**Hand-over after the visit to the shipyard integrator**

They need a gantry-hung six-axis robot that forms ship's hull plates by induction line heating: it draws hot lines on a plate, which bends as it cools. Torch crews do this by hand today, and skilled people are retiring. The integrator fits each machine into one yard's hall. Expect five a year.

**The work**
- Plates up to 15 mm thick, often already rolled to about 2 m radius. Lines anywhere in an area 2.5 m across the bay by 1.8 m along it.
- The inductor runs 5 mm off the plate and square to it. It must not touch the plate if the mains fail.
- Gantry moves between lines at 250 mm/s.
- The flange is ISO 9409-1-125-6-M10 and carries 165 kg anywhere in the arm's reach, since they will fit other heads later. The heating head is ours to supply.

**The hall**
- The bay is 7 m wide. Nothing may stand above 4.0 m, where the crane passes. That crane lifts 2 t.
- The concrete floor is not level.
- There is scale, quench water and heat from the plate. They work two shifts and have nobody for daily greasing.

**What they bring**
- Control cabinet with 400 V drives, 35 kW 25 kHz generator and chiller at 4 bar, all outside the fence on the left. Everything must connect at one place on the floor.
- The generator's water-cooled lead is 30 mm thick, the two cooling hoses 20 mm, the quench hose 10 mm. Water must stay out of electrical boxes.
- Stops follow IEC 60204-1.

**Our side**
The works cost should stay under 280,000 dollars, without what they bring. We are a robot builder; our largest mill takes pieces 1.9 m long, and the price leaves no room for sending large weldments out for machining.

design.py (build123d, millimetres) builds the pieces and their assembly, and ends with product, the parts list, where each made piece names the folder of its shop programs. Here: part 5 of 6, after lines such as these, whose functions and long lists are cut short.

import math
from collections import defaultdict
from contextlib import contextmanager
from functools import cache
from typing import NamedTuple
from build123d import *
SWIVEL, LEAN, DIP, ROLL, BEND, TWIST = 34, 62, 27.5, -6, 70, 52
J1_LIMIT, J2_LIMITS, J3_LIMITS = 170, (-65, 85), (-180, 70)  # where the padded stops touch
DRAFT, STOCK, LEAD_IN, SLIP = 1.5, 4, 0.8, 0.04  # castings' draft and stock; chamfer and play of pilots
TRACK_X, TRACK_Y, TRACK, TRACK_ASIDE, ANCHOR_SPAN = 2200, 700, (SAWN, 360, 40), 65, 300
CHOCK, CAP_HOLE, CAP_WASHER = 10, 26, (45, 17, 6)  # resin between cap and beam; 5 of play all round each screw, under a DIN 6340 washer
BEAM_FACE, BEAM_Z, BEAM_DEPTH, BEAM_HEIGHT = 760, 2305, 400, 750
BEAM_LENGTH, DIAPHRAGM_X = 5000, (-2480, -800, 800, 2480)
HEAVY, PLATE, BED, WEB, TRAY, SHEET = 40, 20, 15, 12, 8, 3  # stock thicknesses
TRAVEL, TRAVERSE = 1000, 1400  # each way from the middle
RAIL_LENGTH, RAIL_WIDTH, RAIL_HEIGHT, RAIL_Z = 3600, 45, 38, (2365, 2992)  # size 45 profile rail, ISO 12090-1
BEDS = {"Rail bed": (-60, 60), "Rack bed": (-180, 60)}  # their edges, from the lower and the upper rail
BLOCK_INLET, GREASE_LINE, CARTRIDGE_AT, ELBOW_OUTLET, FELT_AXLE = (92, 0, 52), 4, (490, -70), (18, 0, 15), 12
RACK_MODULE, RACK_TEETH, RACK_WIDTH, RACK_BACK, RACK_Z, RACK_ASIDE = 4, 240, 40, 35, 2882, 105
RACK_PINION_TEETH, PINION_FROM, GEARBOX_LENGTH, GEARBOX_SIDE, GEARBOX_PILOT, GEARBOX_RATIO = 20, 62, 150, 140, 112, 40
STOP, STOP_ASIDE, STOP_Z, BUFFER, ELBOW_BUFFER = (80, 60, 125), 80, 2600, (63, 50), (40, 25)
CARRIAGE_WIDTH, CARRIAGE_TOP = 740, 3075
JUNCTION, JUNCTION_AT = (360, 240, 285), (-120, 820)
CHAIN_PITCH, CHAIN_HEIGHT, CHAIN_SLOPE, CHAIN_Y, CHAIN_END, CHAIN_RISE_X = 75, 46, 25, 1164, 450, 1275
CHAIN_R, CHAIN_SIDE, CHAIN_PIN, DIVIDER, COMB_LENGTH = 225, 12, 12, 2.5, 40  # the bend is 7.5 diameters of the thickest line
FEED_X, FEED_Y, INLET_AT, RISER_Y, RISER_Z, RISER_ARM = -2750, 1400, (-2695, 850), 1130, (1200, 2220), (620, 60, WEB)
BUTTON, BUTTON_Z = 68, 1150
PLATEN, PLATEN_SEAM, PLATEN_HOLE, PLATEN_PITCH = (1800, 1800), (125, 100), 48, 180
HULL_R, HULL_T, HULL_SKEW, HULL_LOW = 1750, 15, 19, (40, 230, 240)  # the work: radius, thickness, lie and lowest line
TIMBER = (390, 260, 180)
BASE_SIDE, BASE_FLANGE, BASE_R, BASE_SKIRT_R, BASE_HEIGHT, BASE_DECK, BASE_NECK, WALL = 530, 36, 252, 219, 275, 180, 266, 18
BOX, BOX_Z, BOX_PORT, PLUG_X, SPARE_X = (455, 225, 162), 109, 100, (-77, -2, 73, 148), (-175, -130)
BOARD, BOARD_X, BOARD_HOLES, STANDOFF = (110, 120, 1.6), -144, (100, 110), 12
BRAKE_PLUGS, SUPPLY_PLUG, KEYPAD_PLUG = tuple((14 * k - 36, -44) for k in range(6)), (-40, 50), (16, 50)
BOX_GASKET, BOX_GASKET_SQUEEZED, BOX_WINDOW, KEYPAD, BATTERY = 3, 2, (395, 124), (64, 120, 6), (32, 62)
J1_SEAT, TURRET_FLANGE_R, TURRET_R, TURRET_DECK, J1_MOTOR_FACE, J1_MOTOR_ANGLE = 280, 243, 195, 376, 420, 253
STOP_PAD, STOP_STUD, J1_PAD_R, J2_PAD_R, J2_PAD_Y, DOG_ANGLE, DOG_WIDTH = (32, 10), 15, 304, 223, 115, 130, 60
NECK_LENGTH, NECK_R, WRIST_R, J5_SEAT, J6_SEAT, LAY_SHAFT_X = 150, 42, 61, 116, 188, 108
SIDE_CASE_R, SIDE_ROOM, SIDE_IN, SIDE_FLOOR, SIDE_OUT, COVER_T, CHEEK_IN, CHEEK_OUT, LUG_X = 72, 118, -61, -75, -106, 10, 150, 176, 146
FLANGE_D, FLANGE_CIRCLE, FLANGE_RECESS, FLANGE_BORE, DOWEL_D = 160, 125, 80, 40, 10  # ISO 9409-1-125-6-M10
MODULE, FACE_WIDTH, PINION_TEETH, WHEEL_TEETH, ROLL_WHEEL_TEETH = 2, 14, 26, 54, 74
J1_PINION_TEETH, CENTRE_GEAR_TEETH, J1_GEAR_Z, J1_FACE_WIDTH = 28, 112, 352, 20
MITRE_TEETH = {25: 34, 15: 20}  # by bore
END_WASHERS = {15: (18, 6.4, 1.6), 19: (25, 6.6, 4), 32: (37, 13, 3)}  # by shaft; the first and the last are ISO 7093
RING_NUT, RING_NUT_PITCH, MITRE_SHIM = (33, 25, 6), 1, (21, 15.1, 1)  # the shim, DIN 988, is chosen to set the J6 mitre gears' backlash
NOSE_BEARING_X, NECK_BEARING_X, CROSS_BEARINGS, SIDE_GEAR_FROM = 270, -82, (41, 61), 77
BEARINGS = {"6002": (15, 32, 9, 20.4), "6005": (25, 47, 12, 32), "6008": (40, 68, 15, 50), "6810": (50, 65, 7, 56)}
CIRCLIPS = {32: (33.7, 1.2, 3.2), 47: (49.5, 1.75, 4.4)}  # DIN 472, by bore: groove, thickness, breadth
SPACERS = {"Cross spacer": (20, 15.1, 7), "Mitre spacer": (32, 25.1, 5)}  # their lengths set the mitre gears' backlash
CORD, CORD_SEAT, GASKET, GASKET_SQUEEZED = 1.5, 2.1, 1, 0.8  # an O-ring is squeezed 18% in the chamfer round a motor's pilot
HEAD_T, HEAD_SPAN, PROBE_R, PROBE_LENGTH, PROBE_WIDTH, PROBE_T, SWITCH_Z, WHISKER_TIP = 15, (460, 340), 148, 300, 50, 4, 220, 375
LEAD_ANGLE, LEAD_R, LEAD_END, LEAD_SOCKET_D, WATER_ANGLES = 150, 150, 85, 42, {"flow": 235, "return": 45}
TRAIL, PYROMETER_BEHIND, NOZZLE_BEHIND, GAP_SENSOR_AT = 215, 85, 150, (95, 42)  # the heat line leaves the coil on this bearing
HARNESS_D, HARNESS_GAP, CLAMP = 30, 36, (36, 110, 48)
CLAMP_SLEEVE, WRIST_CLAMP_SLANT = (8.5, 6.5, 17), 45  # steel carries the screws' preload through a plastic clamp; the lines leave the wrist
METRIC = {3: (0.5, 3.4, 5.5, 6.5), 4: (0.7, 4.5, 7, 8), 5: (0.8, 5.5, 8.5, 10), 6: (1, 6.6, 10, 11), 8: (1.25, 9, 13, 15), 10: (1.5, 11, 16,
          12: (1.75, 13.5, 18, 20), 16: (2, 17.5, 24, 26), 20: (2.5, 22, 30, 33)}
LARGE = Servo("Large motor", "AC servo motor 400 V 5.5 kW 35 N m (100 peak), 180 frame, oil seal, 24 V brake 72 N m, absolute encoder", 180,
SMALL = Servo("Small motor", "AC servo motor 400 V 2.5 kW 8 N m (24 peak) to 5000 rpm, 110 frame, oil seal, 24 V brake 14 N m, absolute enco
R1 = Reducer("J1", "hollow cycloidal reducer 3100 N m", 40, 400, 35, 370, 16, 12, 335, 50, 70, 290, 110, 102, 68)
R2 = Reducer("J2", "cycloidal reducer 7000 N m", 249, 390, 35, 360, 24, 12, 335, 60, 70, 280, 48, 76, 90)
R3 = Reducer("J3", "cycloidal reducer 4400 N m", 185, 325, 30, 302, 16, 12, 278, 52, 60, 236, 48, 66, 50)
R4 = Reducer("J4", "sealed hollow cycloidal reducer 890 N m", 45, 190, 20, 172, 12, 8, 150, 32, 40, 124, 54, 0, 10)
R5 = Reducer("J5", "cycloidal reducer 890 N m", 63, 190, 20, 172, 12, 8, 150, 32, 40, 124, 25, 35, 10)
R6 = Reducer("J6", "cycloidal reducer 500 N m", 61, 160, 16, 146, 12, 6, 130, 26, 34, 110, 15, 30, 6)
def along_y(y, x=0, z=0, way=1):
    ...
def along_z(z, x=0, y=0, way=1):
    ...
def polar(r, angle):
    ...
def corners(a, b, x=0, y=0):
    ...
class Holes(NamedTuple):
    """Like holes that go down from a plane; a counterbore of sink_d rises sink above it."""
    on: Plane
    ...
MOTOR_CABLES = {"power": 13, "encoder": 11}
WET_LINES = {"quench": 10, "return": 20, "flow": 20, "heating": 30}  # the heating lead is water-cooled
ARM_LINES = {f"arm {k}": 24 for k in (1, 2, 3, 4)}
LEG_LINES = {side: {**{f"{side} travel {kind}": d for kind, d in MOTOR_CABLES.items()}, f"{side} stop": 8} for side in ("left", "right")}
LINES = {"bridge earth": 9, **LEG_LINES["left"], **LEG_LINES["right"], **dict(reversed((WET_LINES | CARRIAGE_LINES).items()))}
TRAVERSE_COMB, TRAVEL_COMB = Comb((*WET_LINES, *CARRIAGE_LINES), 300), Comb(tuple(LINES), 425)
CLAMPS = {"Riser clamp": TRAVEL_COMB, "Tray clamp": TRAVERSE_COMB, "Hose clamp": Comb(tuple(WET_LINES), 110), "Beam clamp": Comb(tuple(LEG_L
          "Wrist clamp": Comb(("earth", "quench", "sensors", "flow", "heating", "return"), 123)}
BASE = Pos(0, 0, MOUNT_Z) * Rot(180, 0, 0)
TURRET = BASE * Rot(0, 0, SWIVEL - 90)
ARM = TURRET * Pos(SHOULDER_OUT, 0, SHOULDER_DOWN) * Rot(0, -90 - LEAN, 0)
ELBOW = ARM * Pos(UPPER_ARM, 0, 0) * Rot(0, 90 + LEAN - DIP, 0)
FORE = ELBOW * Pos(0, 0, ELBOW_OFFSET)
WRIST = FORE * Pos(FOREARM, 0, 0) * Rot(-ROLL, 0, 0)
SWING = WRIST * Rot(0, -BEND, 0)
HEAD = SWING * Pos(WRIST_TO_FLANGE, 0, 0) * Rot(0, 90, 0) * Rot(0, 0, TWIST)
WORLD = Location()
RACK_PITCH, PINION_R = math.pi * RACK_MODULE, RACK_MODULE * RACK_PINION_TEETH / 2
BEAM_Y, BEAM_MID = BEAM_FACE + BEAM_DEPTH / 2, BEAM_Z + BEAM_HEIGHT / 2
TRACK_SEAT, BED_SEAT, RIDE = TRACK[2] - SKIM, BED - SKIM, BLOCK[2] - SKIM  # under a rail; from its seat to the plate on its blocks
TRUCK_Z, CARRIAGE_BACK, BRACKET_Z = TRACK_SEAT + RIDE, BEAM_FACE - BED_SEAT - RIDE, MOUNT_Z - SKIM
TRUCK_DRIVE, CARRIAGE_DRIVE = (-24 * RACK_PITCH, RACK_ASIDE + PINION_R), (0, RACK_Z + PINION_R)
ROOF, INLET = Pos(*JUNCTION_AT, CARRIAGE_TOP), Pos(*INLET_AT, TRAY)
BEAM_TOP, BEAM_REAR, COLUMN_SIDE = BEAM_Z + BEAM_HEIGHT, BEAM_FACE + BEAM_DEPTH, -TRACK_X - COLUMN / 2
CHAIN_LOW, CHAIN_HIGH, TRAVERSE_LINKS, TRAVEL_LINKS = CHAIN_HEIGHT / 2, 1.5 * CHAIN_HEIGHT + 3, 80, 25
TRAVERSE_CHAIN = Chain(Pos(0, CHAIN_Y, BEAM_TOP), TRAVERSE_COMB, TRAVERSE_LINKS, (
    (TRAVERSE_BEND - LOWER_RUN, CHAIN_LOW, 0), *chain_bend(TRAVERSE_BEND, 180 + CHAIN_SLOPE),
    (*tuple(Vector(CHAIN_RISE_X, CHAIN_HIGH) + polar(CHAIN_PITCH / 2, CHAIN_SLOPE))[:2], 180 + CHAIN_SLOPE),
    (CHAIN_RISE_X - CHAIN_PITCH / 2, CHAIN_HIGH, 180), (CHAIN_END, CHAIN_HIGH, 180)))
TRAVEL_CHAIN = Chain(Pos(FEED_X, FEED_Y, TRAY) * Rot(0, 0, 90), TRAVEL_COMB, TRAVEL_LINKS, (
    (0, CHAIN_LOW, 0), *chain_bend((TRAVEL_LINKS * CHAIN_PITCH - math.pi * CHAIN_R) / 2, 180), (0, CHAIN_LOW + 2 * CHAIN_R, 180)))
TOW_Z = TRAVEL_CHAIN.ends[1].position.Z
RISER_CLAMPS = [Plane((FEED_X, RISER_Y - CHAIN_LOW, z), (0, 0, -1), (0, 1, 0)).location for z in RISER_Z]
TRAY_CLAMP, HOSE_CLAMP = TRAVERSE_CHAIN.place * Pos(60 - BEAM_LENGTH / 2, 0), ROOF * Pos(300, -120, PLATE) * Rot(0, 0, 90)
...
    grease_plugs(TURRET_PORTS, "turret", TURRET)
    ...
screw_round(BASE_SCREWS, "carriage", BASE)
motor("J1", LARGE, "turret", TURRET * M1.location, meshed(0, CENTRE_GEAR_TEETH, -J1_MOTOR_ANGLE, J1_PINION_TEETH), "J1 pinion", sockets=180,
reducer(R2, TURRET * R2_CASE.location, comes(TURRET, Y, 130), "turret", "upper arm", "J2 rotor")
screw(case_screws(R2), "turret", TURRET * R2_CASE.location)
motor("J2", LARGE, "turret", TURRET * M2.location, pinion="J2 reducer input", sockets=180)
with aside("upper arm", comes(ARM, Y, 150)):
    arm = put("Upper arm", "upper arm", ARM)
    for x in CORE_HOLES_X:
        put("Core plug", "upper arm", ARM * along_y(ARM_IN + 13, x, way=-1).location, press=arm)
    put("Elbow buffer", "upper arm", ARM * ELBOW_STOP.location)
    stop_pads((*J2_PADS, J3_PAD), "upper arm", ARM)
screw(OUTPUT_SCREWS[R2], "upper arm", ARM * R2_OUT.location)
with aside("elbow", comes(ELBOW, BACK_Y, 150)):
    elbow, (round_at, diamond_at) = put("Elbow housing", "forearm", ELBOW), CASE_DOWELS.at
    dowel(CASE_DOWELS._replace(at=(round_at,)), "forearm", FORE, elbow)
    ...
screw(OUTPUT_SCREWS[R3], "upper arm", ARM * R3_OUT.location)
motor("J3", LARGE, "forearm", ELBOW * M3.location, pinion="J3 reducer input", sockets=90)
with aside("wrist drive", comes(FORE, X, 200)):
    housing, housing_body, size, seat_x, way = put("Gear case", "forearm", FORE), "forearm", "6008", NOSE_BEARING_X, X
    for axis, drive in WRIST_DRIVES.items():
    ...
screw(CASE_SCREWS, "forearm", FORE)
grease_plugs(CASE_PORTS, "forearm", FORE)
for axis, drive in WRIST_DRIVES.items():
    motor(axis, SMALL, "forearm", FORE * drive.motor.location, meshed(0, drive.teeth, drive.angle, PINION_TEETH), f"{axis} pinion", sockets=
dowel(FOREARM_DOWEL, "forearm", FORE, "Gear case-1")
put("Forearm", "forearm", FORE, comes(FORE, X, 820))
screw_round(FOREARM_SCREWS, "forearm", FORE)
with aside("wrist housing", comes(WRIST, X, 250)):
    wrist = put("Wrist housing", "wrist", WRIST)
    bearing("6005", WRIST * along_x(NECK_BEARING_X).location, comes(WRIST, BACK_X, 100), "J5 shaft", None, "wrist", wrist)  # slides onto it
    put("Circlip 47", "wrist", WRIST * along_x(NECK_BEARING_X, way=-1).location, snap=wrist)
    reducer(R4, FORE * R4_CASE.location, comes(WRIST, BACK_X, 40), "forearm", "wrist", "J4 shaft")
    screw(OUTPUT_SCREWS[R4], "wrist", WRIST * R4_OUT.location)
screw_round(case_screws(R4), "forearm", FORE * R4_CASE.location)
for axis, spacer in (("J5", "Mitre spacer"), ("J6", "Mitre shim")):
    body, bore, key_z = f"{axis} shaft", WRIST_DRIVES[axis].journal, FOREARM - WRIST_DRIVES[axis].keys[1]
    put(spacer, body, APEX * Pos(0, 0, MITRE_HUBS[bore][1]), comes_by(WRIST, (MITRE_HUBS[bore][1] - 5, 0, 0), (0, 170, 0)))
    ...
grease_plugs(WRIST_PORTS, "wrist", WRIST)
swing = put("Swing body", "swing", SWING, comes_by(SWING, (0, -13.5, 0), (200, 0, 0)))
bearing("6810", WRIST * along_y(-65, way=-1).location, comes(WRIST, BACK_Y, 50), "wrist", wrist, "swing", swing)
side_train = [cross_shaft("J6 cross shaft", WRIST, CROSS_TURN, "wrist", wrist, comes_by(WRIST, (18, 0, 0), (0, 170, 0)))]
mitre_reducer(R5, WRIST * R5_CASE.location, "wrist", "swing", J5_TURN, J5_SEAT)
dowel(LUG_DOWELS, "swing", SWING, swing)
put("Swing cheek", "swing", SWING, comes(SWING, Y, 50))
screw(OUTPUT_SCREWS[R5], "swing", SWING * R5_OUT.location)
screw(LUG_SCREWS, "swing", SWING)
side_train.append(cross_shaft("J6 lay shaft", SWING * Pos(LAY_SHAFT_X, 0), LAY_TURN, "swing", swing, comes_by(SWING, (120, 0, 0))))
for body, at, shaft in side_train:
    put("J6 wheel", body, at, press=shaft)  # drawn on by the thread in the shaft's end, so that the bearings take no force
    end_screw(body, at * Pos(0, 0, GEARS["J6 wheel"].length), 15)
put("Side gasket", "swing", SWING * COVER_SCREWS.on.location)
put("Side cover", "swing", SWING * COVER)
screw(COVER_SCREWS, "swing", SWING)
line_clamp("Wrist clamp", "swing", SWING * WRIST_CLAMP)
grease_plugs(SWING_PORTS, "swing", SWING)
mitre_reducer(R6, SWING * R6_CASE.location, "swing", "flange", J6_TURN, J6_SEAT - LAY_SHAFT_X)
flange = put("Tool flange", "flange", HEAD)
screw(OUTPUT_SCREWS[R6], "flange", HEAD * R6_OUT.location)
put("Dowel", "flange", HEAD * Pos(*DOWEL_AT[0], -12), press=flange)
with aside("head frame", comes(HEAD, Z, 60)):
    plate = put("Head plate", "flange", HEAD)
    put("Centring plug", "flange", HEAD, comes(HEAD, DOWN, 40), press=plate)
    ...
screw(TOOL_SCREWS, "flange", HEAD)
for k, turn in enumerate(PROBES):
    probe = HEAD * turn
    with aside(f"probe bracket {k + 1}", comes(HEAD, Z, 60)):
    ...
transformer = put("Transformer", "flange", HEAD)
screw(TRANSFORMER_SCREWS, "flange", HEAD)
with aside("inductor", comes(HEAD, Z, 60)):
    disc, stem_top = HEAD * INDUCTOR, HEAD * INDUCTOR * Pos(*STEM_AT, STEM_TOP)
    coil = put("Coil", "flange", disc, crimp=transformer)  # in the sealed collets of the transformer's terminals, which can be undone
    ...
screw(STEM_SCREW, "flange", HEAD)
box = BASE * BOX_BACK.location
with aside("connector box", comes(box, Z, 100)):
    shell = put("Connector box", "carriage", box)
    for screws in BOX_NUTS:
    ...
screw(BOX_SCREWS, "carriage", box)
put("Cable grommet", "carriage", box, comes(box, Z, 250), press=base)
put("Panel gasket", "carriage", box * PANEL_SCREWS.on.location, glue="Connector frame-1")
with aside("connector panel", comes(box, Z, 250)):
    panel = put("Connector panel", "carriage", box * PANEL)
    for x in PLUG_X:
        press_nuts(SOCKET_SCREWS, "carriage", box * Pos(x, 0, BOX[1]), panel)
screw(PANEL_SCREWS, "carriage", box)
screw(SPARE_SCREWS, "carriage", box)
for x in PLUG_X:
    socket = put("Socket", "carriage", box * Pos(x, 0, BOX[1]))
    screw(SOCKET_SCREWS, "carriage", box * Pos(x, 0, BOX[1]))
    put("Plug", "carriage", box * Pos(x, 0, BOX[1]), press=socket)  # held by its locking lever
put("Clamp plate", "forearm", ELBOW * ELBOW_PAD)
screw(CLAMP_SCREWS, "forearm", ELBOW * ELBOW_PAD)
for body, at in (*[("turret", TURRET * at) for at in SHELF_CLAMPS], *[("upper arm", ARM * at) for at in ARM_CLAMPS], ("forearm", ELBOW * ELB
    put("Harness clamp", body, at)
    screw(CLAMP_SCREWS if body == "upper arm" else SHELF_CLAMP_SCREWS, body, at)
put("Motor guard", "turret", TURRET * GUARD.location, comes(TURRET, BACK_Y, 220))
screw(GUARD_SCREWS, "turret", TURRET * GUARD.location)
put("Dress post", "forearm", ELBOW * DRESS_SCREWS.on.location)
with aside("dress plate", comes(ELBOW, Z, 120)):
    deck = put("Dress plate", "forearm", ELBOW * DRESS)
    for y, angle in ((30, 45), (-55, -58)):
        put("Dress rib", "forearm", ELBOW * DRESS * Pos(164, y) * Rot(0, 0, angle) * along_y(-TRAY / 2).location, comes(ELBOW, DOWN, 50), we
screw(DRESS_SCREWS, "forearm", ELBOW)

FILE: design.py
for foot in RING_FEET:
    put("Elbow clip", "forearm", ELBOW * foot.location)
    screw_round(RING_SCREWS, "forearm", ELBOW * foot.location)
put("Top clip", "carriage", TOP_FOOT.location)
screw_round(FOOT_SCREWS, "carriage", TOP_FOOT.location)
eye = put("Eye bolt", "upper arm", Plane((ARM * EYE.location).position, HANG.x_dir.cross(heading(ARM, *Y)), heading(ARM, *Y)).location)
case, hook = put_unit(comes_by(HANG.location, (0, 0, -12), (-60, 0, 0), (0, 0, 100)), ("Balancer case", "upper arm", HANG.location), ("Balancer hook", "upper arm", HANG.location))
joins.append([case, eye, "linked"])
put("Hanging clip", "upper arm", HANG.location, comes_by(HANG.location, (0, 0, -12), (100, 0, 0)), linked=hook)
# The conduit is clamped only at the carriage and the balancer, and glides through the elbow ring: the farthest reach of J2 and J3
# draws 390 of it out of the loop, which can give 900, and the balancer pulls it back.
put("Conduit drop", "carriage", WORLD, {"in_place": "threaded"}, clamp="Top clip-1")
put("Conduit loop", "forearm", WORLD, {"in_place": "threaded"}, clamp="Hanging clip-1")

# Platen, blocks and the work
platens = [put("Platen", "floor", Pos(*at)) for at in corners(*PLATEN, *PLATEN_SEAM)]
wedges = []
for name, side, y, platen in (("Steep wedge", -1, -230, 2), ("Flat wedge", 1, -580, 3), ("Steep wedge", 1, 640, 0), ("Flat wedge", -1, 1020, 1)):
    slope, blocks = WEDGES[name]
    at, under = HULL * Pos(side * polar(HULL_R + HULL_T, slope)[1], y, PLATE - HULL_LOW[2]) * Rot(0, 0, 90 - 90 * side), platens[platen]
    for k in range(blocks):
        under = put("Timber block", "floor", Pos(point(at, TIMBER[0] / 2 - wedge_half(name) + 15, 0, k * TIMBER[2])), rests=under)
    wedges.append(put(name, "floor", at * Pos(0, 0, blocks * TIMBER[2]), rests=under))
put("Hull plate", "floor", HULL, comes(HULL, BACK_Y, 2500), rests=wedges)

# ---------------------------------------------------------------- cables and hoses
class Station(NamedTuple):
    """A point of a cable's way; a bundle spreads toward side."""
    body: str
    at: Vector
    way: Vector = None
    side: Vector = None


def via(body, frame, *points):
    return [Station(body, point(frame, *p[:3]), *[heading(frame, *v) for v in p[3:]]) for p in points]


def headed(stations):
    chords = [(b.at - a.at).normalized() for a, b in zip(stations, stations[1:])]
    return [s._replace(way=(a + b).normalized()) if s.way is None else s for s, a, b in zip(stations, chords[:1] + chords, chords + chords[-1:])]


def beside(stations, across, over):
    """The way of one cable of a bundle."""
    stations = headed(stations)
    side, last, run = stations[0].side, stations[0].way, []
    for s in stations:
        side -= (last + s.way) * side.dot(s.way) / (1 + last.dot(s.way))
        side, last = side if s.side is None else s.side * math.copysign(1, s.side.dot(side)), s.way
        run.append(s._replace(at=s.at + side * across + s.way.cross(side) * over))
    return run


def lead(d, finish, stations):
    cables.append({"d": d, "finish": finish, "through": [[s.body, numbers(s.at), numbers(s.way)] for s in headed(stations)]})


def motor_plug(axis, k):
    m, body, *_ = motors[axis]
    _, rise, reach = PLUGS[MOTOR_PLUGS[m][k]]
    return via(body, plugs[axis][k], (0, reach, rise, BACK_Y))


# The cabinet, the 35 kW inverter and the chiller stand outside the fence. The cabinet's cables plug into the inlet box on the floor;
#   the three hoses and the water-cooled heating lead start at the coupling block beside it, and run unbroken to the head.
# Rails: 400 V 3-phase mains, fused at 80 A, to nine servo drives; 24 V, fused at 10 A, from the cabinet to brakes, sensors and stop loop;
#   5 V 2 A from the drives to the encoders; 700 V 350 A at 25 kHz from the inverter; water at 4 bar.
# Motors: J1 to J3 on 45 A peak drives by 4 x 4 mm2 cores with earth; J4 to J6, traverse and both travel motors on 20 A peak drives by 4 x 1.5 mm2.
# Brakes: a pair in each motor cable; the arm's six (3.5 A) from the brake board, which switches both poles, the gantry's three from their drives.
#   Each coil is clamped at about 50 V, so that its brake grips within 50 ms: if the mains fail, the inductor sinks under 3 of its 5.5 mm stand-off.
# Encoders: one screened cable each to its drive. A 3.6 V 8.5 Ah cell in the connector box holds the arm's counts for three years; each gantry drive has its own cell.
#   The arm's four plugs carry 24 V and brake signals, J1 to J3 power, J4 to J6 power, and the encoders.
# Sensors: four whisker switches, the gap sensor ahead of the coil and the pyrometer behind it, by the splitter's cable to the controller's inputs.
# Stop buttons: one on the front of each column, and fixed ones out of reach on cabinet and gate, on two channels to the safety relay. The pendant's button,
#   the gate's switch and the chiller's flow switch lie in the same loop. The stop is of category 1, IEC 60204-1: the relay stops the inverter at once, the drives
#   halt the axes under power and hold them while the brakes set, and its delayed contacts cut the drives' torque and the brakes' supply after 0.5 s.
# Earth: 16 mm2 from the inlet box to the bridge and to the carriage's box, and from there to the carriage, the connector box and, through the conduit, the head.
#   Turret and elbow have their motors' earth cores; the hall earths tracks and platen.
cables = []
RUBBER, PALE, RED, EARTH = "black rubber", "#c8c8c4 plastic", "#b02a30 plastic", "#86b030 plastic"
SHEATHS = {"heating": RED, "earth": EARTH, "bridge earth": EARTH, **dict.fromkeys(ARM_LINES, PALE)}


def line(name, stations):
    lead(LINES[name], SHEATHS.get(name, RUBBER), stations)


def backward(stations):
    return [s._replace(way=-s.way) for s in reversed(stations)]


def out_of(body, box_at, gland):
    """From a box's terminals through a gland."""
    return via(body, box_at * gland.location, (0, 0, (TERMINALS[1] - JUNCTION[1]) / 2, Z), (0, 0, GLAND_LENGTH, Z))


def through(body, at, comb, name, way=1):
    return via(body, at, *[(way * x, comb.lanes[name], CHAIN_LOW, (way, 0, 0)) for x in (-COMB_LENGTH / 2, COMB_LENGTH / 2)])


def in_chain(chain, fixed, moving, name):
    links = via(fixed, chain.place, *[(x, chain.comb.lanes[name], z, Vector(X).rotate(Axis.Y, -slope)) for x, z, slope in chain.course[1:-1]])
    return through(fixed, chain.ends[0], chain.comb, name) + links + through(moving, chain.ends[1], chain.comb, name, -1)


def over_gantry(name):
    """Through the travel chain, up the left column and through the traverse chain."""
    x, y = FEED_X - TRAVEL_COMB.lanes[name], CHAIN_Y + TRAVERSE_COMB.lanes[name]
    return (up_column(name, RISER_CLAMPS) + via("bridge", WORLD, (x, y, BEAM_TOP - 180, Z)) + through("bridge", TRAY_CLAMP, TRAVERSE_COMB, name)
            + in_chain(TRAVERSE_CHAIN, "bridge", "carriage", name))


def up_column(name, clamps):
    rise = via("bridge", WORLD, (FEED_X - TRAVEL_COMB.lanes[name], RISER_Y, TOW_Z + CHAIN_R, Z)) if clamps else []
    return in_chain(TRAVEL_CHAIN, "floor", "bridge", name) + rise + [s for at in clamps for s in through("bridge", at, TRAVEL_COMB, name, -1)]


def button(k):
    return via("bridge", places["Stop button"][k], (0, -BUTTON / 2, 25, Y))


# Gantry
JUNCTION_BOX = ROOF * Pos(0, 0, PLATE)
for name, gland in REAR_GLANDS.items():
    line(name, out_of("floor", INLET, INLET_GLANDS[name]) + over_gantry(name) + backward(out_of("carriage", JUNCTION_BOX, gland)))
line("bridge earth", out_of("floor", INLET, INLET_GLANDS["bridge earth"]) + up_column("bridge earth", []) + via("bridge", BRIDGE_EARTH, (*LUG_END, X)))
for k, name in enumerate(LEG_LINES["left"]):
    if k < len(MOTOR_CABLES):
        onward = up_column(name, []) + via("bridge", Pos(-16 * k, 0), (COLUMN_SIDE - 130, BEAM_Y, TOW_Z + 90), (COLUMN_SIDE - 30, BEAM_FACE - 130, TOW_Z + 240)) + motor_plug("left travel", k)
    else:
        onward = up_column(name, RISER_CLAMPS[:1]) + via("bridge", WORLD, (COLUMN_SIDE - 60, BEAM_Y, 1520), (COLUMN_SIDE + 30, BEAM_FACE - 20, 1520)) + button(0)
    line(name, out_of("floor", INLET, INLET_GLANDS[name]) + onward)
for k, name in enumerate(LEG_LINES["right"]):
    down = via("bridge", Pos(-16 * k, 0), (TRACK_X - 130, BEAM_REAR + 25, BEAM_TOP - 380, DOWN), (TRACK_X - 130, BEAM_REAR + 25, BEAM_Z - 40, DOWN),
               (TRACK_X - 200, BEAM_REAR - 20, BEAM_Z - 400), (TRACK_X - 200, BEAM_Y - 60, 1620))
    if k < len(MOTOR_CABLES):
        down += via("bridge", Pos(-16 * k, 0), (TRACK_X - 200, BEAM_FACE - 60, 960)) + motor_plug("right travel", k)
    else:
        down += via("bridge", WORLD, (TRACK_X - 145, BEAM_FACE - 20, 1500)) + button(1)
    line(name, out_of("floor", INLET, INLET_GLANDS[name]) + up_column(name, RISER_CLAMPS) + via("bridge", Pos(-16 * k, 0), (-BEAM_LENGTH / 2 - 30, BEAM_REAR + 25, BEAM_MID))
         + [s for at in BEAM_CLAMPS for s in through("bridge", at, CLAMPS["Beam clamp"], name)] + down)

# Carriage
line("earth", out_of("carriage", JUNCTION_BOX, FRAME_GLAND) + via("carriage", ROOF * ROOF_EARTH, (*LUG_END, X)))
line("earth", via("carriage", MOUNT_EARTH, (*LUG_END, BACK_X)) + via("carriage", BASE * along_y(306, 263, 163, -1).location, *[(*polar(29, a), 0, (*polar(1, a + 90), 0)) for a in range(0, 181, 45)])
     + via("carriage", box * BASE_EARTH, (*LUG_END, X)))
line("earth", via("carriage", box * BOX_EARTH, (*LUG_END, BACK_X)) + via("carriage", box, (PLUG_X[2] + 12, 0, SOCKET_BACK, Z)))
for k, kind in enumerate(MOTOR_CABLES):
    name = f"traverse {kind}"
    line(name, out_of("carriage", JUNCTION_BOX, FRONT_GLANDS[name]) + via("carriage", WORLD, (60 + 26 * k, 500, 3020)) + motor_plug("traverse", k))
# Grease lines under the trucks to their blocks, and behind the carriage plate to its four blocks and its pinion
for elbow, block in zip(places["Grease elbow"], places["Guide block"]):
    lead(GREASE_LINE, PALE, via("bridge", elbow, (*ELBOW_OUTLET, X))
         + via("bridge", block, (BLOCK_INLET[0] + 70, point(block.inverse(), *elbow.position).Y / 2, BLOCK_INLET[2]), (BLOCK_INLET[0] + 36, *BLOCK_INLET[1:], BACK_X), (*BLOCK_INLET, BACK_X)))
for k, block in enumerate((*places["Guide block"][4:], None)):
    if block:
        end = via("carriage", block, (*BLOCK_INLET, BACK_X))
    else:
        end = via("carriage", WORLD, (PINION_R + 8, CARRIAGE_BACK + 45, CARRIAGE_DRIVE[1], BACK_X))
    (x, _, z), level = end[0].at - end[0].way * 30, 2780 + 6 * k
    rise = math.copysign(1, z - level)
    outlet = via("carriage", OILER * OILER_OUTLET.on.location * Pos(*OILER_OUTLET.at[0]), (*polar(6, 72 * k), 0, DOWN))
    lead(GREASE_LINE, PALE, outlet + via("carriage", WORLD, (CARRIAGE_WIDTH / 2 + 80, CARRIAGE_BACK + 45, level, BACK_X), (x + 40, CARRIAGE_BACK + 14, level, BACK_X),
                                         (x, CARRIAGE_BACK + 14, level + 40 * rise, (0, 0, rise)), (x, CARRIAGE_BACK + 14, z - 30 * rise, (0, 0, rise))) + end)
ARCHES = (((-112, 2712), (-194, 2825), (-284, 2940), (-320, 2922), (-324, 2868)), ((-45, 2718), (-132, 2835), (-240, 2948), (-292, 2925), (-298, 2868)),
          ((32, 2718), (-82, 2815), (-210, 2925), (-262, 2912), (-272, 2868)), ((104, 2720), (-36, 2822), (-178, 2922), (-234, 2912), (-246, 2868)))
for name, x, arch in zip(ARM_LINES, PLUG_X, ARCHES):
    back = arch[-1][0]
    line(name, via("carriage", box * Pos(x, 0, BOX[1]) * PLUG_GLAND.location, (0, 0, 26, Z))
         + via("carriage", WORLD, *[(u, y, z) for (u, z), y in zip(arch, (-655, -590, -420, -270, -170))], (back, 80, 2810, Y), (back + 34, 400, 2990))
         + backward(out_of("carriage", JUNCTION_BOX, FRONT_GLANDS[name])))


# Arm: twelve cables go down the hollow J1 reducer; eight go on in two strands of four
def clamped(body, at, way):
    return via(body, at, *[(way * x, 0, CLAMP[2] / 2 + 2, (way, 0, 0), Y) for x in (-CLAMP[0] / 2, CLAMP[0] / 2)])


THROUGH_J1 = (via("carriage", BASE, (0, BASE_NECK + 10, BOX_Z, BACK_Y, X), (0, BASE_NECK - 20, BOX_Z, BACK_Y), (0, 100, 85, BACK_Y), (0, 0, BASE_DECK, Z)) + via("turret", TURRET, (0, 0, J1_MOTOR_FACE, Z, Y)))
TO_ELBOW = (THROUGH_J1 + via("turret", TURRET, (-50, 5, 560), (-185, 5, 655), (-295, -25, 590), (-322, -50, 470), (-318, -20, 350))
            + [s for at in SHELF_CLAMPS for s in clamped("turret", TURRET * at, 1)] + via("turret", TURRET, (110, 335, 400))
            + via("upper arm", ARM, (41, 345, 172), (-72, 420, -70), (70, 415, -100)) + [s for at in ARM_CLAMPS for s in clamped("upper arm", ARM * at, 1)]
            + via("upper arm", ARM, (890, 305, -35), (930, 310, -140)) + via("forearm", ELBOW, (415, 235, 15), (430, 205, 95), (335, 175, 165)) + clamped("forearm", ELBOW * ELBOW_CLAMP, -1)
            + via("forearm", ELBOW, (163, 179, 317), (135, 150, 403), (141, 107, 469)))
SPARE_LOOP = via("forearm", ELBOW, (166, 95, 580), (233, 105, 695), (321, 35, 673), (279, 7, 564), (138, 64, 491))

BRANCHES = {  # socket, place in the bundle, shared way, last bend
    "J1": (1, (0, SHORT_RUNS), THROUGH_J1 + via("turret", TURRET, (-64, -7, 548), (-141, 25, 688), (-162, -54, 780, BACK_Y))),
    "J2": (1, (0, -SHORT_RUNS), THROUGH_J1 + via("turret", TURRET, (28, -2, 508), (115, -43, 570), (149, -76, 577))),
    "J3": (1, (HARNESS_GAP / 2, CORE_GAP), TO_ELBOW + SPARE_LOOP + via("forearm", ELBOW, (60, 0, 440), (65, -140, 390), (110, -190, 230), (150, -150, 0), (135, -95, -135), (72, -55, -165, BACK_X))),
    "J4": (2, (HARNESS_GAP / 2, -CORE_GAP), TO_ELBOW + SPARE_LOOP + via("forearm", ELBOW, (60, 0, 440), (65, -140, 390), (85, -175, 270))),
    "J5": (2, (-HARNESS_GAP / 2, CORE_GAP), TO_ELBOW + SPARE_LOOP),
    "J6": (2, (-HARNESS_GAP / 2, -CORE_GAP), TO_ELBOW + SPARE_LOOP + via("forearm", ELBOW, (70, 0, 430))),
}
for n, (axis, (socket, (across, over), course)) in enumerate(BRANCHES.items()):
    for k, (d, x) in enumerate(zip(MOTOR_CABLES.values(), (PLUG_X[socket], PLUG_X[3]))):
        lead(d, RUBBER, via("carriage", box, (x + 6, 35 - 14 * n, SOCKET_BACK, DOWN)) + beside(course, across + CORE_GAP * (2 * k - 1), over) + motor_plug(axis, k))
BOARD_LEADS = (*[(at, PLUG_X[socket] - 10, 35 - 14 * n) for n, (at, (socket, _, _)) in enumerate(zip(BRAKE_PLUGS, BRANCHES.values()))],
               (SUPPLY_PLUG, PLUG_X[0], 20))
for at, x, y in BOARD_LEADS:
    lead(4, RED, via("carriage", places["Brake board"][0], (*at, BOARD[2], Z)) + via("carriage", box, (x, y, SOCKET_BACK, Z)))
lead(5, RUBBER, via("carriage", places["Brake board"][0], (*KEYPAD_PLUG, BOARD[2], Z)) + via("carriage", places["Brake keypad"][0], (0, 0, 0, Z)))
lead(4, RED, via("carriage", places["Backup battery"][0], (0, 0, -BATTERY[1], DOWN)) + via("carriage", box, (0, 62, 120, X), (PLUG_X[3] - 10, 35, SOCKET_BACK, Z)))

# Heating lead, cooling and quench water, sensor cable and earth, through the conduit and the wrist's clamp to the head
IN_CONDUIT = [Station(body, link.origin, link.z_dir * -1, link.x_dir) for body, links in (
    ("carriage", DROP_LINKS[:44:-4]), ("forearm", DROP_LINKS[24::-3]), ("forearm", LOOP_LINKS[3:30:3]), ("upper arm", LOOP_LINKS[33::3])) for link in links]


def service_loop(first, *rest):
    """From the wrist's clamp to the head: a free loop that keeps bends of three diameters while J6 turns 75 degrees each way."""
    return via("swing", HEAD, first) + via("flange", HEAD, *rest)


def nipple(name):
    return (*polar(TERMINAL_R, WATER_ANGLES[name]), WATER_Z, (*polar(-1, WATER_ANGLES[name]), 0))


HEAD_LINES = {  # place in the conduit, way to its mouth, way from the wrist's clamp; the heating lead's loop is 860 long, the earth lead's 470
    "heating": ((16, 0), ((90, 545, 3120), (-80, 470, 3085), (-180, 320, 3035), (-205, 150, 3022), (-110, 35, 3046), (17, -20, 3043), (130, -85, 3008)),
                service_loop((-185, 32, -155), (-212, 145, -76), (-216, 242, 12), (-199, 251, 167), (-148, 142, 200), (*polar(LEAD_R, LEAD_ANGLE), LEAD_END, DOWN))),
    "flow": ((-10, 20), ((150, 540, 3080), (-10, 330, 3015), (0, 90, 2985), (110, -60, 2990)),
             service_loop((-205, -51, -121), (-287, -106, -18), (-257, -179, 92), (-127, -154, 119), nipple("flow"))),
    "return": ((-10, -20), ((180, 530, 3080), (25, 320, 3015), (45, 90, 2985), (135, -60, 2980)),
               service_loop((-218, 11, -195), (-259, 70, -103), (-176, 113, -20))
               + via("flange", HEAD * HOSE_CLIP, *[(side * HOSE_CLIP_WIDTH / 2, 0, HOSE_EYE_Z, X) for side in (-1, 1)])
               + via("flange", HEAD, (86, 180, -47), (160, 175, 15), (131, 122, 90), nipple("return"))),
    "quench": ((-22, 0), ((205, 520, 3080), (60, 310, 3015), (60, 120, 2965), (110, -40, 2950)),
               service_loop((-140, -102, -165), (-165, -158, -150), (-174, -195, -114), (-168, -184, -79), (-149, -109, -63), (*NOZZLE_AT, -22, Z))),
    "sensors": ((-32, 0), ((-110, 520, 3030), (-70, 185, 2960), (120, -35, 2950)),
                service_loop((-154, -81, -169), (-218, -92, -154), (-277, -70, -142), (-278, -15, -115), (-226, 5, -81), (-195, 0, -SPLITTER_SCREWS.grip, Z))),
    "earth": ((-8, 0), ((-90, 520, 3030), (-55, 185, 2950), (110, -50, 2940)),
              service_loop((-178, -62, -130), (-232, -134, -90), (-161, -200, -31)) + via("flange", HEAD * HEAD_EARTH, (*LUG_END, X))),
}
for name, (place, to_mouth, to_head) in HEAD_LINES.items():
    if name in WET_LINES:
        start = (via("floor", COUPLING, (-COUPLING_LENGTH, CLAMPS["Hose clamp"].lanes[name], CHAIN_LOW, BACK_X)) + over_gantry(name)
                 + via("carriage", HOSE_CLAMP * Pos(CLAMPS["Hose clamp"].lanes[name], CLAMPS["Hose clamp"].lanes[name]), (300, -62, 50), (170, 0, 40)) + through("carriage", HOSE_CLAMP, CLAMPS["Hose clamp"], name, -1))
    else:
        start = out_of("carriage", JUNCTION_BOX, FRONT_GLANDS[name])
    line(name, start + via("carriage", WORLD, *to_mouth) + beside(IN_CONDUIT, *place) + through("swing", SWING * WRIST_CLAMP, CLAMPS["Wrist clamp"], name) + to_head)
lead(LINES["heating"] + 2, "black fabric", through("swing", SWING * WRIST_CLAMP, CLAMPS["Wrist clamp"], "heating")[1:] + HEAD_LINES["heating"][2])  # a glass braid shields its loop from the hot plate
GLAND_R, GLAND_Z = PROBE_R + PROBE_T + 17, SWITCH_Z - 62
for course in (
        ((GLAND_R, 0, GLAND_Z, DOWN), (185, -45, 80), (185, -100, 8), (110, -135, -22), (0, -120, -12), (-100, -82, -12), (-160, -64, -12), (-181, -40, -13, Y)),
        ((-GLAND_R, 0, GLAND_Z, DOWN), (-190, 45, 80), (-209, 95, 15), (-209, 40, -13, BACK_Y)),
        *[((0, side * GLAND_R, GLAND_Z, DOWN), (-45, side * 205, 80), (-130, side * 200, 8), (-185, side * 125, -22), (-195, side * 40, -13, (0, -side, 0))) for side in (1, -1)],
        ((*GAP_SENSOR_AT, -26, DOWN), (90, 68, -57), (45, 102, -22), (-35, 92, -12), (-150, 85, -12), (-181, 40, -13, BACK_Y)),
        ((*PYROMETER_AT, -26, DOWN), (-130, -55, -55), (-195, -80, -30), (-209, -40, -13, Y))):
    lead(6, RUBBER, via("flange", HEAD, *course))

HEAT_LINES = ((0.6, 529, -305, 0, 0, 3.72, -6, 3.8, 40),
              (0.2, 571, -277, 0, 0, -0.32, -6, 7.8, 40),
              (1.2, -422, 65, 0, 0, -0.32, -6, 7.8, 40),  # along the hollow
              (0.2, -476, 29, 0, 0, 4.95, -6, 2.5, 40),
              (0.7, 553, -266, -18, 4, 6.04, -10, 7.6, 23.5),  # back, lifted
              (0.2, 589, -211, -18, 4, 1.24, -10.1, 12.4, 23.9),
              (0.7, 20, -157, -18, 11, 0.52, -9.9, 6.2, 23.4),
              (0.7, -546, -98, -18, 18, -1.11, -9.7, 0.8, 23),  # along the right flank
              (0.2, -576, -146, -18, 18, 4.26, -9.6, -4.6, 22.7),
              (0.6, 95, -350, 15, 4, 6.69, 1.9, -9.4, 53.1),
              (0.2, 150, -345, 15, 4, 0.65, 2.1, -3.4, 52.3),
              (0.8, -417, -150, 15, 4, 0.65, 2.1, -3.4, 52.3),  # along the left flank
              (0.2, -453, -153, 15, 4, 4.4, 1.9, -7.1, 52.8),
              (0.4, 0, 0, 0, 0, 0, 0, 0, 0))

# ---------------------------------------------------------------- bill of pieces
ORANGE, GREEN, BLACK, STEEL = "#e8502a paint", "#4a9a3a paint", "black paint", "steel"
S355, IRON, A356, ALLOY, SHEET_STEEL = "structural steel S355", "ductile iron", "aluminium A356", "alloy steel 42CrMo4", "steel DC01"
MADE = {
    (S355, GREEN): ("Truck", "Column", "Column gusset", "Column cap", "Beam front", "Beam bottom", "Beam top", "Beam back", "Chain tray", "Diaphragm", "End stop", "Bellows frame",
                    "Carriage plate", "Mounting plate", "Bracket side", "Bracket front", "Carriage roof", "Dress plate", "Dress post", "Lubricator bracket",
                    *BEDS, "Chain guide", "Tow arm", "Riser arm", "Dress rib"),
    ("mild steel S235", GREEN): ("Tow bracket",),
    (S355, "dark grey paint"): ("Track", "Feed plate"),
    (S355, "#a08672 paint"): ("Platen",),
    (IRON, ORANGE): ("Base", "Turret", "Upper arm", "Elbow housing", "Wrist housing", "Swing body", "Swing cheek"),
    (A356, ORANGE): ("Gear case", "Forearm"),
    (S355, ORANGE): ("Side cover", "Pin holder"),
    (ALLOY, ORANGE): ("Stop pin",),
    (SHEET_STEEL, BLACK): ("Connector box", "Connector roof", "Connector frame", "Connector panel"),
    ("foam", "black rubber"): ("Panel gasket",),
    (S355, BLACK): ("Motor guard", "Harness shelf", "Clamp plate"),
    ("steel C45", "blackened steel"): ("Tool flange", "Cable tube", "Centring plug"),
    ("case-hardening steel 16MnCr5", STEEL): tuple(GEARS),
    (ALLOY, STEEL): tuple(SHAFTS),
    ("aluminium 6061-T6", "aluminium"): ("Head plate",),
    ("steel C45", STEEL): (*SPACERS, "Ring nut"),
    ("aluminium 5052-H32", "aluminium"): ("Name plate",),
    ("stainless steel 304", STEEL): ("Probe bracket", "Probe rib"),
    ("phenolic laminate", "black plastic"): ("Coil stem",),
    ("rubber NBR", "black rubber"): ("Side gasket",),
    ("copper", "copper"): ("Coil",),
    ("FR4", "green plastic"): ("Brake board",),
    ("oak", "#2a2420 paint"): ("Timber block", *WEDGES),
}


def bought(name, material, finish, kg=0, **more):
    return {"bought": name, "material": material, "finish": finish, **({"grams": round(1000 * kg)} if kg else {}), **more}


def female(holes):
    return [{"male": False, "d": holes.d, "pitch": METRIC[holes.d][0], "from": numbers(point(holes.on.location, *at)),
             "to": numbers(point(holes.on.location, *at, -holes.depth))} for at in holes.at]


def male(d, length, fine=0):
    return [{"male": True, "d": d, "pitch": fine or METRIC[d][0], "from": [0, 0, 0], "to": [0, 0, length]}]


pieces = {name: {"folder": name.lower().replace(" ", "_"), "material": material, "finish": finish} for (material, finish), names in MADE.items() for name in names}
for name, end, length in (("J5 shaft", SHAFTS["J5 shaft"].length, SHAFTS["J5 shaft"].thread), ("Ring nut", RING_NUT[2], RING_NUT[2])):
    pieces[name]["threads"] = [{"male": name in SHAFTS, "d": RING_NUT[1], "pitch": RING_NUT_PITCH, "from": [0, 0, end], "to": [0, 0, end - length]}]
pieces |= {name: {"bought": name.replace("Screw", "ISO4762"), "finish": "blackened steel"} for name in places if name.startswith("Screw")}
for m in (LARGE, SMALL):
    for which, share in MOTOR_SHARES.items():
        pieces[f"{m.name} {which}"] = bought(m.sold_as, "steel C45", {"case": BLACK, "encoder": "#303034 paint", "stator": "copper"}.get(which, STEEL), share * m.kg)
    pieces[f"{m.name} rotor"]["threads"] = female(centre_hole(m))
for r in OUTPUT_FACES:
    for which, share in REDUCER_SHARES.items():
        pieces[f"{r.name} reducer {which}"] = bought(f"{r.rating}, {r.ratio}:1", "rubber FKM" if which == "seals" else "bearing steel 100Cr6",
                                                     {"case": ORANGE, "seals": "black rubber"}.get(which, STEEL), share and share * r.kg)
    if r is not R4:  # its screws pass through it, into the wrist
        pieces[f"{r.name} reducer carrier"]["threads"] = female(OUTPUT_SCREWS[r].moved(Pos(0, 0, r.out)).tapped())
for size, (bore, *_) in BEARINGS.items():
    for which in ("inner", "outer"):
        pieces[f"Bearing {size} {which}"] = {"bought": f"BEARING {size}"} if bore <= 25 else bought(f"sealed ball bearing {size}", "bearing steel 100Cr6", STEEL)
GUIDE, GEARBOX, BALANCER = "profile rail guide size 45 with scrapers", f"planetary gearbox {GEARBOX_RATIO}:1 with hardened pinion m4 z20", "spring balancer 5 to 9 kg with snap hooks"
FELT, CONDUIT = "felt lubricating pinion m4 z20 on a hollow axle M10 x 1", "linked robot conduit 116 with water-cooled lead and hoses, 4.8 m"
CHAIN, FEED_CHAIN = [f"cable chain {c.comb.inside} x 40 inside, R {CHAIN_R}, {c.links} links, with dividers and end brackets" for c in (TRAVERSE_CHAIN, TRAVEL_CHAIN)]
pieces |= {
    "Rail": bought(GUIDE, "bearing steel 100Cr6", STEEL, 37),
    "Guide block": bought(GUIDE, "bearing steel 100Cr6", STEEL, 2.8, threads=female(BLOCK_SCREWS.tapped())),
    "Rail strip": bought("self-adhesive cover strip for size 45 rail", "stainless spring steel 301", STEEL),
    "Floor anchor": bought("bonded anchor M20 x 260 with nut and washer", "steel C45", "zinc steel"),
    "Plate anchor": bought("bonded anchor M20 x 220 with nut and washer", "steel C45", "zinc steel"),
    "Rack": bought("hardened rack m4 40 x 39", "steel C45", "blackened steel", 32),
    "Gearbox case": bought(GEARBOX, "steel C45", "dark grey paint", 9, threads=female(motor_screws(SMALL).moved(GEARBOX_MOTOR).tapped())),
    "Gearbox pinion": bought(GEARBOX, "steel C45", STEEL, 5),
    "Gearbox input": bought(GEARBOX, "steel C45", STEEL, 0.4),
    "Buffer": bought("crane buffer 63 x 50, 200 J, with M10 stud", "rubber NR", "black rubber", 0.25, threads=male(10, -20)),
    "Bellows": bought("pleated way cover of coated fabric", "fabric", "black fabric", 1.2),
    "Lubricator": bought("battery grease pump, five outlets, with its holder", "PA6", "#3a3028 plastic", 0.9),
    "Grease cartridge": bought("single-point lubricator 120 cm3, M10 x 1", "PA6", "light grey plastic", 0.2, threads=male(10, -10, 1)),
    "Grease elbow": bought("push-in swivel elbow M10 x 1 for 4 mm grease line", "brass CW617N", "brass", threads=male(10, -8, 1)),
    "Felt axle": bought(FELT, "steel C45", "zinc steel", threads=male(10, -10, 1)),
    "Felt pinion": bought(FELT, "felt", "grey fabric", 0.06),
    "Cap chock": bought("epoxy chocking resin, poured 10 thick", "epoxy resin", GREEN, 3.5),
    "Cap washer": bought("heavy washer DIN 6340 M16", "steel C45", "blackened steel"),
    **{name: bought(f"steel terminal box 360 x 240 x 285, IP65, with {len(glands)} cable glands", SHEET_STEEL, "light grey paint", 8) for name, glands in BOX_GLANDS.items()},
    **{name: bought(f"split line clamp {comb.width} wide for {len(comb.lines)} lines", "PP", "black plastic") for name, comb in CLAMPS.items()},
    "Clamp sleeve": bought("knurled compression limiter M6, 8.5 x 17", "steel C45", "zinc steel"),
    "Coupling block": bought("insulated block with three hose couplings and a 700 V 350 A water-cooled coupler", "PA6", "grey plastic", 1.5),
    "Brake keypad": bought("sealed keypad, seven buttons, 24 V, IP65", "PC", "black plastic", 0.06),
    "Backup battery": bought("sealed holder with a 3.6 V 8.5 Ah primary cell", "PA6", "black plastic", 0.08),
    "Socket": bought("heavy-duty connector size 16 B, keyed bulkhead socket", "aluminium A380", "light grey paint", 0.25),
    "Plug": bought("heavy-duty connector size 16 B, keyed plug with hood", "aluminium A380", "grey paint", 0.35),
    "Large power plug": bought("keyed circular servo plug M40, power, earth and brake, 630 V 70 A", "PA6", "black plastic", 0.12),
    "Power plug": bought("keyed circular servo plug, power, earth and brake, 630 V 45 A", "PA6", "black plastic", 0.03),
    "Encoder plug": bought("keyed circular servo plug, 12 signal pins", "PA6", "black plastic", 0.012),
    "Stop button": bought("emergency stop button in its box, two channels, 24 V", "PC", "yellow plastic", 0.2),
    "Elbow buffer": bought("urethane buffer 40 x 25 with M10 stud", "TPU", "#e8d8b0 plastic", 0.06, threads=male(10, -20)),
    "Stop pad": bought("urethane buffer 32 x 10 with M10 stud", "TPU", "#e8d8b0 plastic", 0.03, threads=male(10, -STOP_STUD)),
    "Cable chain": bought(CHAIN, "PA6-GF30", "black plastic", 16),
    "Travel chain": bought(FEED_CHAIN, "PA6-GF30", "black plastic", 6),
    "Chain bracket": bought(CHAIN, "aluminium 6061-T6", BLACK, threads=female(TOW_SCREWS.tapped())),
    "Travel bracket": bought(FEED_CHAIN, "aluminium 6061-T6", BLACK),
    "Cable grommet": bought("split multi-cable grommet 100", "rubber NBR", "black rubber"),
    "Earth lug": bought("earth ring terminal M6, 16 mm2", "copper", "copper"),
    "Grease plug": bought("taper screw plug DIN 906 M10 x 1", "steel C45", "zinc steel", threads=male(10, -8, 1)),
    "Lock nut": {"bought": "ISO7040 M5"},
    **{f"Press nut M{d}": bought(f"knurled press nut M{d} for 3 mm sheet", "steel C45", "zinc steel", threads=female(Holes(along_z(height), ((0, 0),), d, height + SHEET - 0.1)))
       for d, (_, _, height) in PRESS_NUTS.items()},
    **{f"Circlip {bore}": bought(f"circlip DIN 472 {bore} x {t}", "spring steel", "blackened steel", flexible=True) for bore, (_, t, _) in CIRCLIPS.items()},
    **{f"O-ring {m.pilot:.0f}": {"bought": f"ORING {m.pilot:.0f}x{CORD}", "material": "rubber NBR"} for m in (LARGE, SMALL)},
    "Standoff": {"bought": f"STANDOFF M3x{STANDOFF}"},
    "Dowel": {"bought": f"ISO2338 {DOWEL_D}x24"},
    "Diamond pin": bought(f"hardened diamond locating pin {DOWEL_D} x {CASE_DOWELS.length}, shank m6, head {DOWEL_D - SLIP:g}", "tool steel O1", STEEL),
    **{f"Dowel {pins.d}x{pins.length}": {"bought": f"ISO2338 {pins.d}x{pins.length}"} for pins in (BASE_DOWELS, LUG_DOWELS)},
    **{f"Washer screw M{s.d}x{s.length}": bought(f"socket cap screw M{s.d} x {s.length} with captive washer, ISO 10644", ALLOY, "blackened steel", threads=male(s.d, -s.length))
       for s in (CASE_SCREWS, FOREARM_SCREWS)},
    **{f"End washer {shaft}": bought(name, "steel C45", STEEL) for shaft, name in zip(END_WASHERS, ("large washer ISO 7093 M6", "shaft end washer 25 x 6.6 x 4", "large washer ISO 7093 M12"))},
    "Snap ring": bought("snap ring for shafts SW 25", "spring steel", "blackened steel", flexible=True),
    "Mitre shim": bought("shim ring DIN 988 15 x 21 x 1", "steel C45", STEEL),

    **{f"Spacer ring {d.journal}": bought(f"ground bearing spacer {d.journal} x {d.spacer[0]} x {d.spacer[2]:g}", "bearing steel 100Cr6", STEEL) for d in WRIST_DRIVES.values() if d.spacer[2]},
    "Key": bought("parallel key DIN 6885 A 5 x 5 x 18", "steel C45", STEEL),
    **{f"Mitre gear {teeth}": bought(f"hardened mitre gear m2 z{teeth}", ALLOY, STEEL) for teeth in MITRE_TEETH.values()},
    "Bush": bought("plain bush 16 x 18 x 12, PTFE lined", "phosphor bronze", "bronze"),
    "Tube seal": bought("lip seal 86 x 100 x 10", "rubber FKM", "black rubber"),
    "Core plug": bought("cup core plug 72", SHEET_STEEL, ORANGE),
    "Eye bolt": bought("eye bolt DIN 580 M10", "steel C45", "zinc steel", threads=male(10, -17)),
    "Harness clamp": bought("twin cable clamp 30", "PA6", "black plastic", 0.1),
    "Hose clip": bought("split hose clip 20 on a foot", "aluminium 6061-T6", BLACK),
    "Elbow clip": bought("gliding feed-through for conduit 116 on swivel foot", "PA6", "black plastic", 0.7),
    "Top clip": bought("split conduit clip 116 on swivel arm", "PA6", "black plastic", 0.7),
    "Hanging clip": bought("split conduit clip 116 with eye", "PA6", "black plastic", 0.7),
    "Conduit drop": bought(CONDUIT, "TPU", "#3c3c40 plastic", 12),
    "Conduit loop": bought(CONDUIT, "TPU", "#2c2c30 plastic", 9),
    "Balancer case": bought(BALANCER, "aluminium A380", "#e4e2d4 paint", 4.6),
    "Balancer hook": bought(BALANCER, "steel C45", "zinc steel"),
    "Transformer": bought("water-cooled coaxial matching transformer 35 kW 25 kHz", "copper", BLACK, 4.5, threads=female(STEM_TAP)),
    "Flux core": bought("iron powder pot core 120, for 220 C", "sintered steel", "dark grey paint", 0.55),
    "Heat barrier": bought("alumina potting cement, 2.2 W/m K, for 1600 C", "potting cement", "dark grey paint", 0.25),
    "Core stud": bought("brass brazing stud M4 x 12 with saddle foot", "brass C260", "brass",
                        threads=[{"male": True, "d": 4, "pitch": METRIC[4][0], "from": [0, 0, CORE_BACK - 5], "to": [0, 0, CORE_FLOOR - 2]}]),
    "Core nut": {"bought": "ISO4032 M4", "material": "brass C360", "finish": "brass"},
    "Mica washer": bought("mica washer 9 x 4.3 x 0.5", "mica", "grey paint"),
    "Leg strip": bought("mica strip 19 x 1.5", "mica", "grey paint", 0.016),
    "Whisker switch": bought("limit switch with coil-spring whisker, 24 V", "zinc", "light grey paint", 0.28),
    "Sensor splitter": bought("M12 sensor splitter, 6 ports, 24 V", "PA6", "black plastic", 0.15),
    "Quench nozzle": bought("water lance nozzle M16", "stainless steel 304", STEEL, 0.1, threads=male(16, HEAD_T)),
    "Pyrometer": bought("infrared thermometer M16, 24 V", "stainless steel 304", STEEL, 0.12, threads=male(16, HEAD_T)),
    "Gap sensor": bought("laser distance sensor M16, to 500 mm, 24 V", "stainless steel 304", STEEL, 0.1, threads=male(16, HEAD_T)),
    "Hull plate": bought("hull plate 15 thick, primed", S355, "white paint", prop=True),
}


# ---------------------------------------------------------------- joints and drive trains
def hinge(name, on, moves, frame, way=Z, **more):
    return {"name": name, "type": "hinge", "on": on, "moves": moves, "at": numbers(frame.position), "axis": numbers(heading(frame, *way)), **more}


def couple(follows, drive, ratio, follower, driver, unit=False):
    return {"follows": follows, "drive": drive, "ratio": ratio, "between": [follower, driver], **({"unit": True} if unit else {})}


ELBOW_ANGLE = LEAN - DIP
HEAD_UP = {"J5": 120}  # the head is swung clear of the work before the gantry runs to its ends
joints = [  # the arm's own ranges; while this head and its lines are fitted, soft limits keep J1 within 25, J4 within 45 and J6 within 75 degrees of the pose, and J5 within 80 of straight
    {"name": "travel", "type": "slide", "on": "floor", "moves": "bridge", "at": [TRACK_X, TRACK_Y, TRUCK_Z], "axis": Y, "range": [-TRAVEL, TRAVEL], "after": HEAD_UP},
    {"name": "traverse", "type": "slide", "on": "bridge", "moves": "carriage", "at": [0, CARRIAGE_BACK, RAIL_Z[0]], "axis": X, "range": [-TRAVERSE, TRAVERSE], "after": HEAD_UP},
    hinge("J1", "carriage", "turret", OUTPUT_FACES[R1], range=[SWIVEL - J1_LIMIT, SWIVEL + J1_LIMIT]),
    hinge("J2", "turret", "upper arm", OUTPUT_FACES[R2], range=[limit + LEAN for limit in J2_LIMITS]),
    hinge("J3", "upper arm", "forearm", OUTPUT_FACES[R3], range=[limit - ELBOW_ANGLE for limit in J3_LIMITS]),
    hinge("J4", "forearm", "wrist", OUTPUT_FACES[R4], range=[-300 + ROLL, 300 + ROLL]),
    hinge("J5", "wrist", "swing", OUTPUT_FACES[R5], range=[-120 + BEND, 120 + BEND]),
    hinge("J6", "swing", "flange", OUTPUT_FACES[R6], range=[-360 - TWIST, 360 - TWIST]),
    *[hinge(f"{axis} rotor", body, f"{axis} rotor", case) for axis, (_, body, case, _) in motors.items()],
    hinge("J1 centre gear", "turret", "J1 centre gear", TURRET * R1_CASE.location),
    hinge("J4 shaft", "forearm", "J4 shaft", FORE * Pos(NOSE_BEARING_X, 0), X),
    *[hinge(body, "forearm", body, WRIST * Pos(NECK_BEARING_X, 0), X) for body in ("J5 shaft", "J6 shaft")],
    hinge("J5 input", "wrist", "J5 input", WRIST * R5_CASE.location),
    hinge("J6 cross shaft", "wrist", "J6 cross shaft", WRIST * Pos(0, SIDE_IN), BACK_Y),
    hinge("J6 lay shaft", "swing", "J6 lay shaft", SWING * Pos(LAY_SHAFT_X, SIDE_IN), BACK_Y),
    hinge("J6 input", "swing", "J6 input", SWING * R6_CASE.location),
]
couples = [  # the J5 train also turns with J4, and the J6 train with J4 and J5; each couple names only its main driver
    couple("J1 centre gear", "J1", R1.ratio, "J1 reducer input-1", "J1 reducer carrier-1", True),
    couple("J1 rotor", "J1 centre gear", -CENTRE_GEAR_TEETH / J1_PINION_TEETH, "J1 pinion-1", "J1 reducer input-1"),
    *[couple(follows, r.name, r.ratio, f"{r.name} reducer input-1", f"{r.name} reducer carrier-1", True)
      for follows, r in (("J2 rotor", R2), ("J3 rotor", R3), ("J4 shaft", R4), ("J5 input", R5), ("J6 input", R6))],
    couple("J5 shaft", "J5 input", 1, "Mitre gear 34-1", "Mitre gear 34-2"),
    couple("J6 lay shaft", "J6 input", -1, "Mitre gear 20-3", "Mitre gear 20-4"),
    couple("J6 cross shaft", "J6 lay shaft", -1, "J6 wheel-2", "J6 wheel-3"),
    couple("J6 shaft", "J6 cross shaft", 1, "Mitre gear 20-1", "Mitre gear 20-2"),
    *[couple(f"{axis} rotor", f"{axis} shaft", -drive.teeth / PINION_TEETH, f"{axis} pinion-1", f"{axis} wheel-1") for axis, drive in WRIST_DRIVES.items()],
]
for k, (axis, slide) in enumerate((("left travel", "travel"), ("right travel", "travel"), ("traverse", "traverse")), 1):
    joints.append(hinge(f"{axis} pinion", motors[axis][1], f"{axis} pinion", places["Gearbox case"][k - 1]))
    couples += [couple(f"{axis} pinion", slide, math.degrees(1 / PINION_R), f"Gearbox pinion-{k}", f"Rack-{k}"),
                couple(f"{axis} rotor", f"{axis} pinion", GEARBOX_RATIO, f"Gearbox input-{k}", f"Gearbox pinion-{k}", True)]
for k, side in enumerate(LEG_LINES, 1):
    joints.append(hinge(f"{side} felt pinion", "bridge", f"{side} felt pinion", places["Felt axle"][k - 1] * Pos(0, 0, RIDE - RACK_WIDTH / 2)))
    couples.append(couple(f"{side} felt pinion", "travel", math.degrees(1 / PINION_R), f"Felt pinion-{k}", f"Rack-{k}"))
# Rated, peak and speed: the lesser of the reducer's rating and of the motor's torque x ratio x 0.85 (0.75 to 0.8 through the wrist's trains).
# The arm has no balancer. With 165 kg at full level reach J2 holds 9100 N m: half the reducer's peak, and 36 N m at the motor before friction helps.
# The reducer's rating is the mean torque for its life, and the arm works hanging, with a head of 25 kg.
RATINGS = {"travel": (7000, 16000, 250), "traverse": (5000, 12000, 250), "J1": (3000, 7500, 100), "J2": (7000, 17500, 72), "J3": (4400, 8800, 90),
           "J4": (820, 1780, 140), "J5": (820, 1780, 120), "J6": (500, 1100, 200)}
COUPLED = {"J5": "J4", "J6": "J5"}  # the controller adds these joints' turns to the motors', and J4's to the J6 motor's too
drives = [{"joint": joint, "by": motors.get(joint, motors["left travel"])[3][1:3], "rated": rated, "peak": peak, "speed": speed, "brake": True,
           **({"with": COUPLED[joint]} if joint in COUPLED else {})} for joint, (rated, peak, speed) in RATINGS.items()]
STOPS = {"travel": (["Truck-1", "Buffer-1"], ["Truck-1", "Buffer-2"]), "traverse": (["Carriage plate-1", "Buffer-5"], ["Carriage plate-1", "Buffer-6"]),
         "J1": (["Stop pin-1", "Stop pad-1"], ["Stop pin-1", "Stop pad-2"]), "J2": (["Stop pad-4", "Turret-1"], ["Stop pad-3", "Turret-1"]),
         "J3": (["Elbow housing-1", "Elbow buffer-1"], ["Elbow housing-1", "Stop pad-5"])}
WATER_PORTS = [numbers(point(HEAD, *polar(TERMINAL_R - 1, angle), WATER_Z)) for angle in WATER_ANGLES.values()]

if __name__ == "__main__":
    assembly = Compound(children=[
        *[at * make_track() for at in places["Track"]],  # Track
        *[at * make_floor_anchor(TRACK[2]) for at in places["Floor anchor"]],  # Floor anchor
        *[at * make_end_stop() for at in places["End stop"]],  # End stop
        *[at * make_buffer(*BUFFER) for at in places["Buffer"]],  # Buffer
        *[at * make_rail() for at in places["Rail"]],  # Rail
        *[at * make_rail_strip() for at in places["Rail strip"]],  # Rail strip
        *[at * make_guide_block() for at in places["Guide block"]],  # Guide block
        *[at * make_rack() for at in places["Rack"]],  # Rack
        *[at * make_truck() for at in places["Truck"]],  # Truck
        *[at * make_column() for at in places["Column"]],  # Column
        *[at * make_column_gusset() for at in places["Column gusset"]],  # Column gusset
        *[at * make_column_cap() for at in places["Column cap"]],  # Column cap
        *[at * make_cap_chock() for at in places["Cap chock"]],  # Cap chock
        *[at * make_washer(*CAP_WASHER) for at in places["Cap washer"]],  # Cap washer
        *[at * make_gearbox_part("case") for at in places["Gearbox case"]],  # Gearbox case
        *[at * make_gearbox_part("pinion") for at in places["Gearbox pinion"]],  # Gearbox pinion
        *[at * make_gearbox_part("input") for at in places["Gearbox input"]],  # Gearbox input
        *[at * make_motor_part(SMALL, "case") for at in places["Small motor case"]],  # Small motor case
        *[at * make_motor_part(SMALL, "stator") for at in places["Small motor stator"]],  # Small motor stator
        *[at * make_motor_part(SMALL, "rotor") for at in places["Small motor rotor"]],  # Small motor rotor
        *[at * make_motor_part(SMALL, "bearings") for at in places["Small motor bearings"]],  # Small motor bearings
        *[at * make_motor_part(SMALL, "brake") for at in places["Small motor brake"]],  # Small motor brake
        *[at * make_motor_part(SMALL, "encoder") for at in places["Small motor encoder"]],  # Small motor encoder
        *[at * make_motor_plug("Power plug") for at in places["Power plug"]],  # Power plug
        *[at * make_motor_plug("Large power plug") for at in places["Large power plug"]],  # Large power plug
        *[at * make_motor_plug("Encoder plug") for at in places["Encoder plug"]],  # Encoder plug
        *[at * make_stop_button() for at in places["Stop button"]],  # Stop button
        *[at * make_grease_cartridge() for at in places["Grease cartridge"]],  # Grease cartridge
        *[at * make_grease_elbow() for at in places["Grease elbow"]],  # Grease elbow
        *[at * make_felt_part("axle") for at in places["Felt axle"]],  # Felt axle
        *[at * make_felt_part("pinion") for at in places["Felt pinion"]],  # Felt pinion
        places["Tow arm"][0] * make_tow_arm(),  # Tow arm-1
        *[at * make_riser_arm() for at in places["Riser arm"]],  # Riser arm
        places["Feed plate"][0] * make_feed_plate(),  # Feed plate-1
        *[at * make_floor_anchor(TRAY) for at in places["Plate anchor"]],  # Plate anchor
        places["Coupling block"][0] * make_coupling_block(),  # Coupling block-1
        places["Travel chain"][0] * make_cable_chain(TRAVEL_CHAIN),  # Travel chain-1
        *[at * make_chain_bracket(TRAVEL_COMB) for at in places["Travel bracket"]],  # Travel bracket
        *[at * make_line_clamp(CLAMPS["Riser clamp"]) for at in places["Riser clamp"]],  # Riser clamp
        places["Tray clamp"][0] * make_line_clamp(CLAMPS["Tray clamp"]),  # Tray clamp-1
        *[at * make_line_clamp(CLAMPS["Beam clamp"]) for at in places["Beam clamp"]],  # Beam clamp
        places["Hose clamp"][0] * make_line_clamp(CLAMPS["Hose clamp"]),  # Hose clamp-1
        places["Wrist clamp"][0] * make_line_clamp(CLAMPS["Wrist clamp"]),  # Wrist clamp-1
        *[at * make_washer(*CLAMP_SLEEVE) for at in places["Clamp sleeve"]],  # Clamp sleeve
        places["Beam front"][0] * make_beam_front(),  # Beam front-1
        places["Beam bottom"][0] * make_beam_bottom(),  # Beam bottom-1
        places["Beam top"][0] * make_beam_top(),  # Beam top-1
        *[at * make_diaphragm() for at in places["Diaphragm"]],  # Diaphragm
        places["Beam back"][0] * make_beam_back(),  # Beam back-1
        places["Chain tray"][0] * make_chain_tray(),  # Chain tray-1
        *[at * make_chain_guide() for at in places["Chain guide"]],  # Chain guide
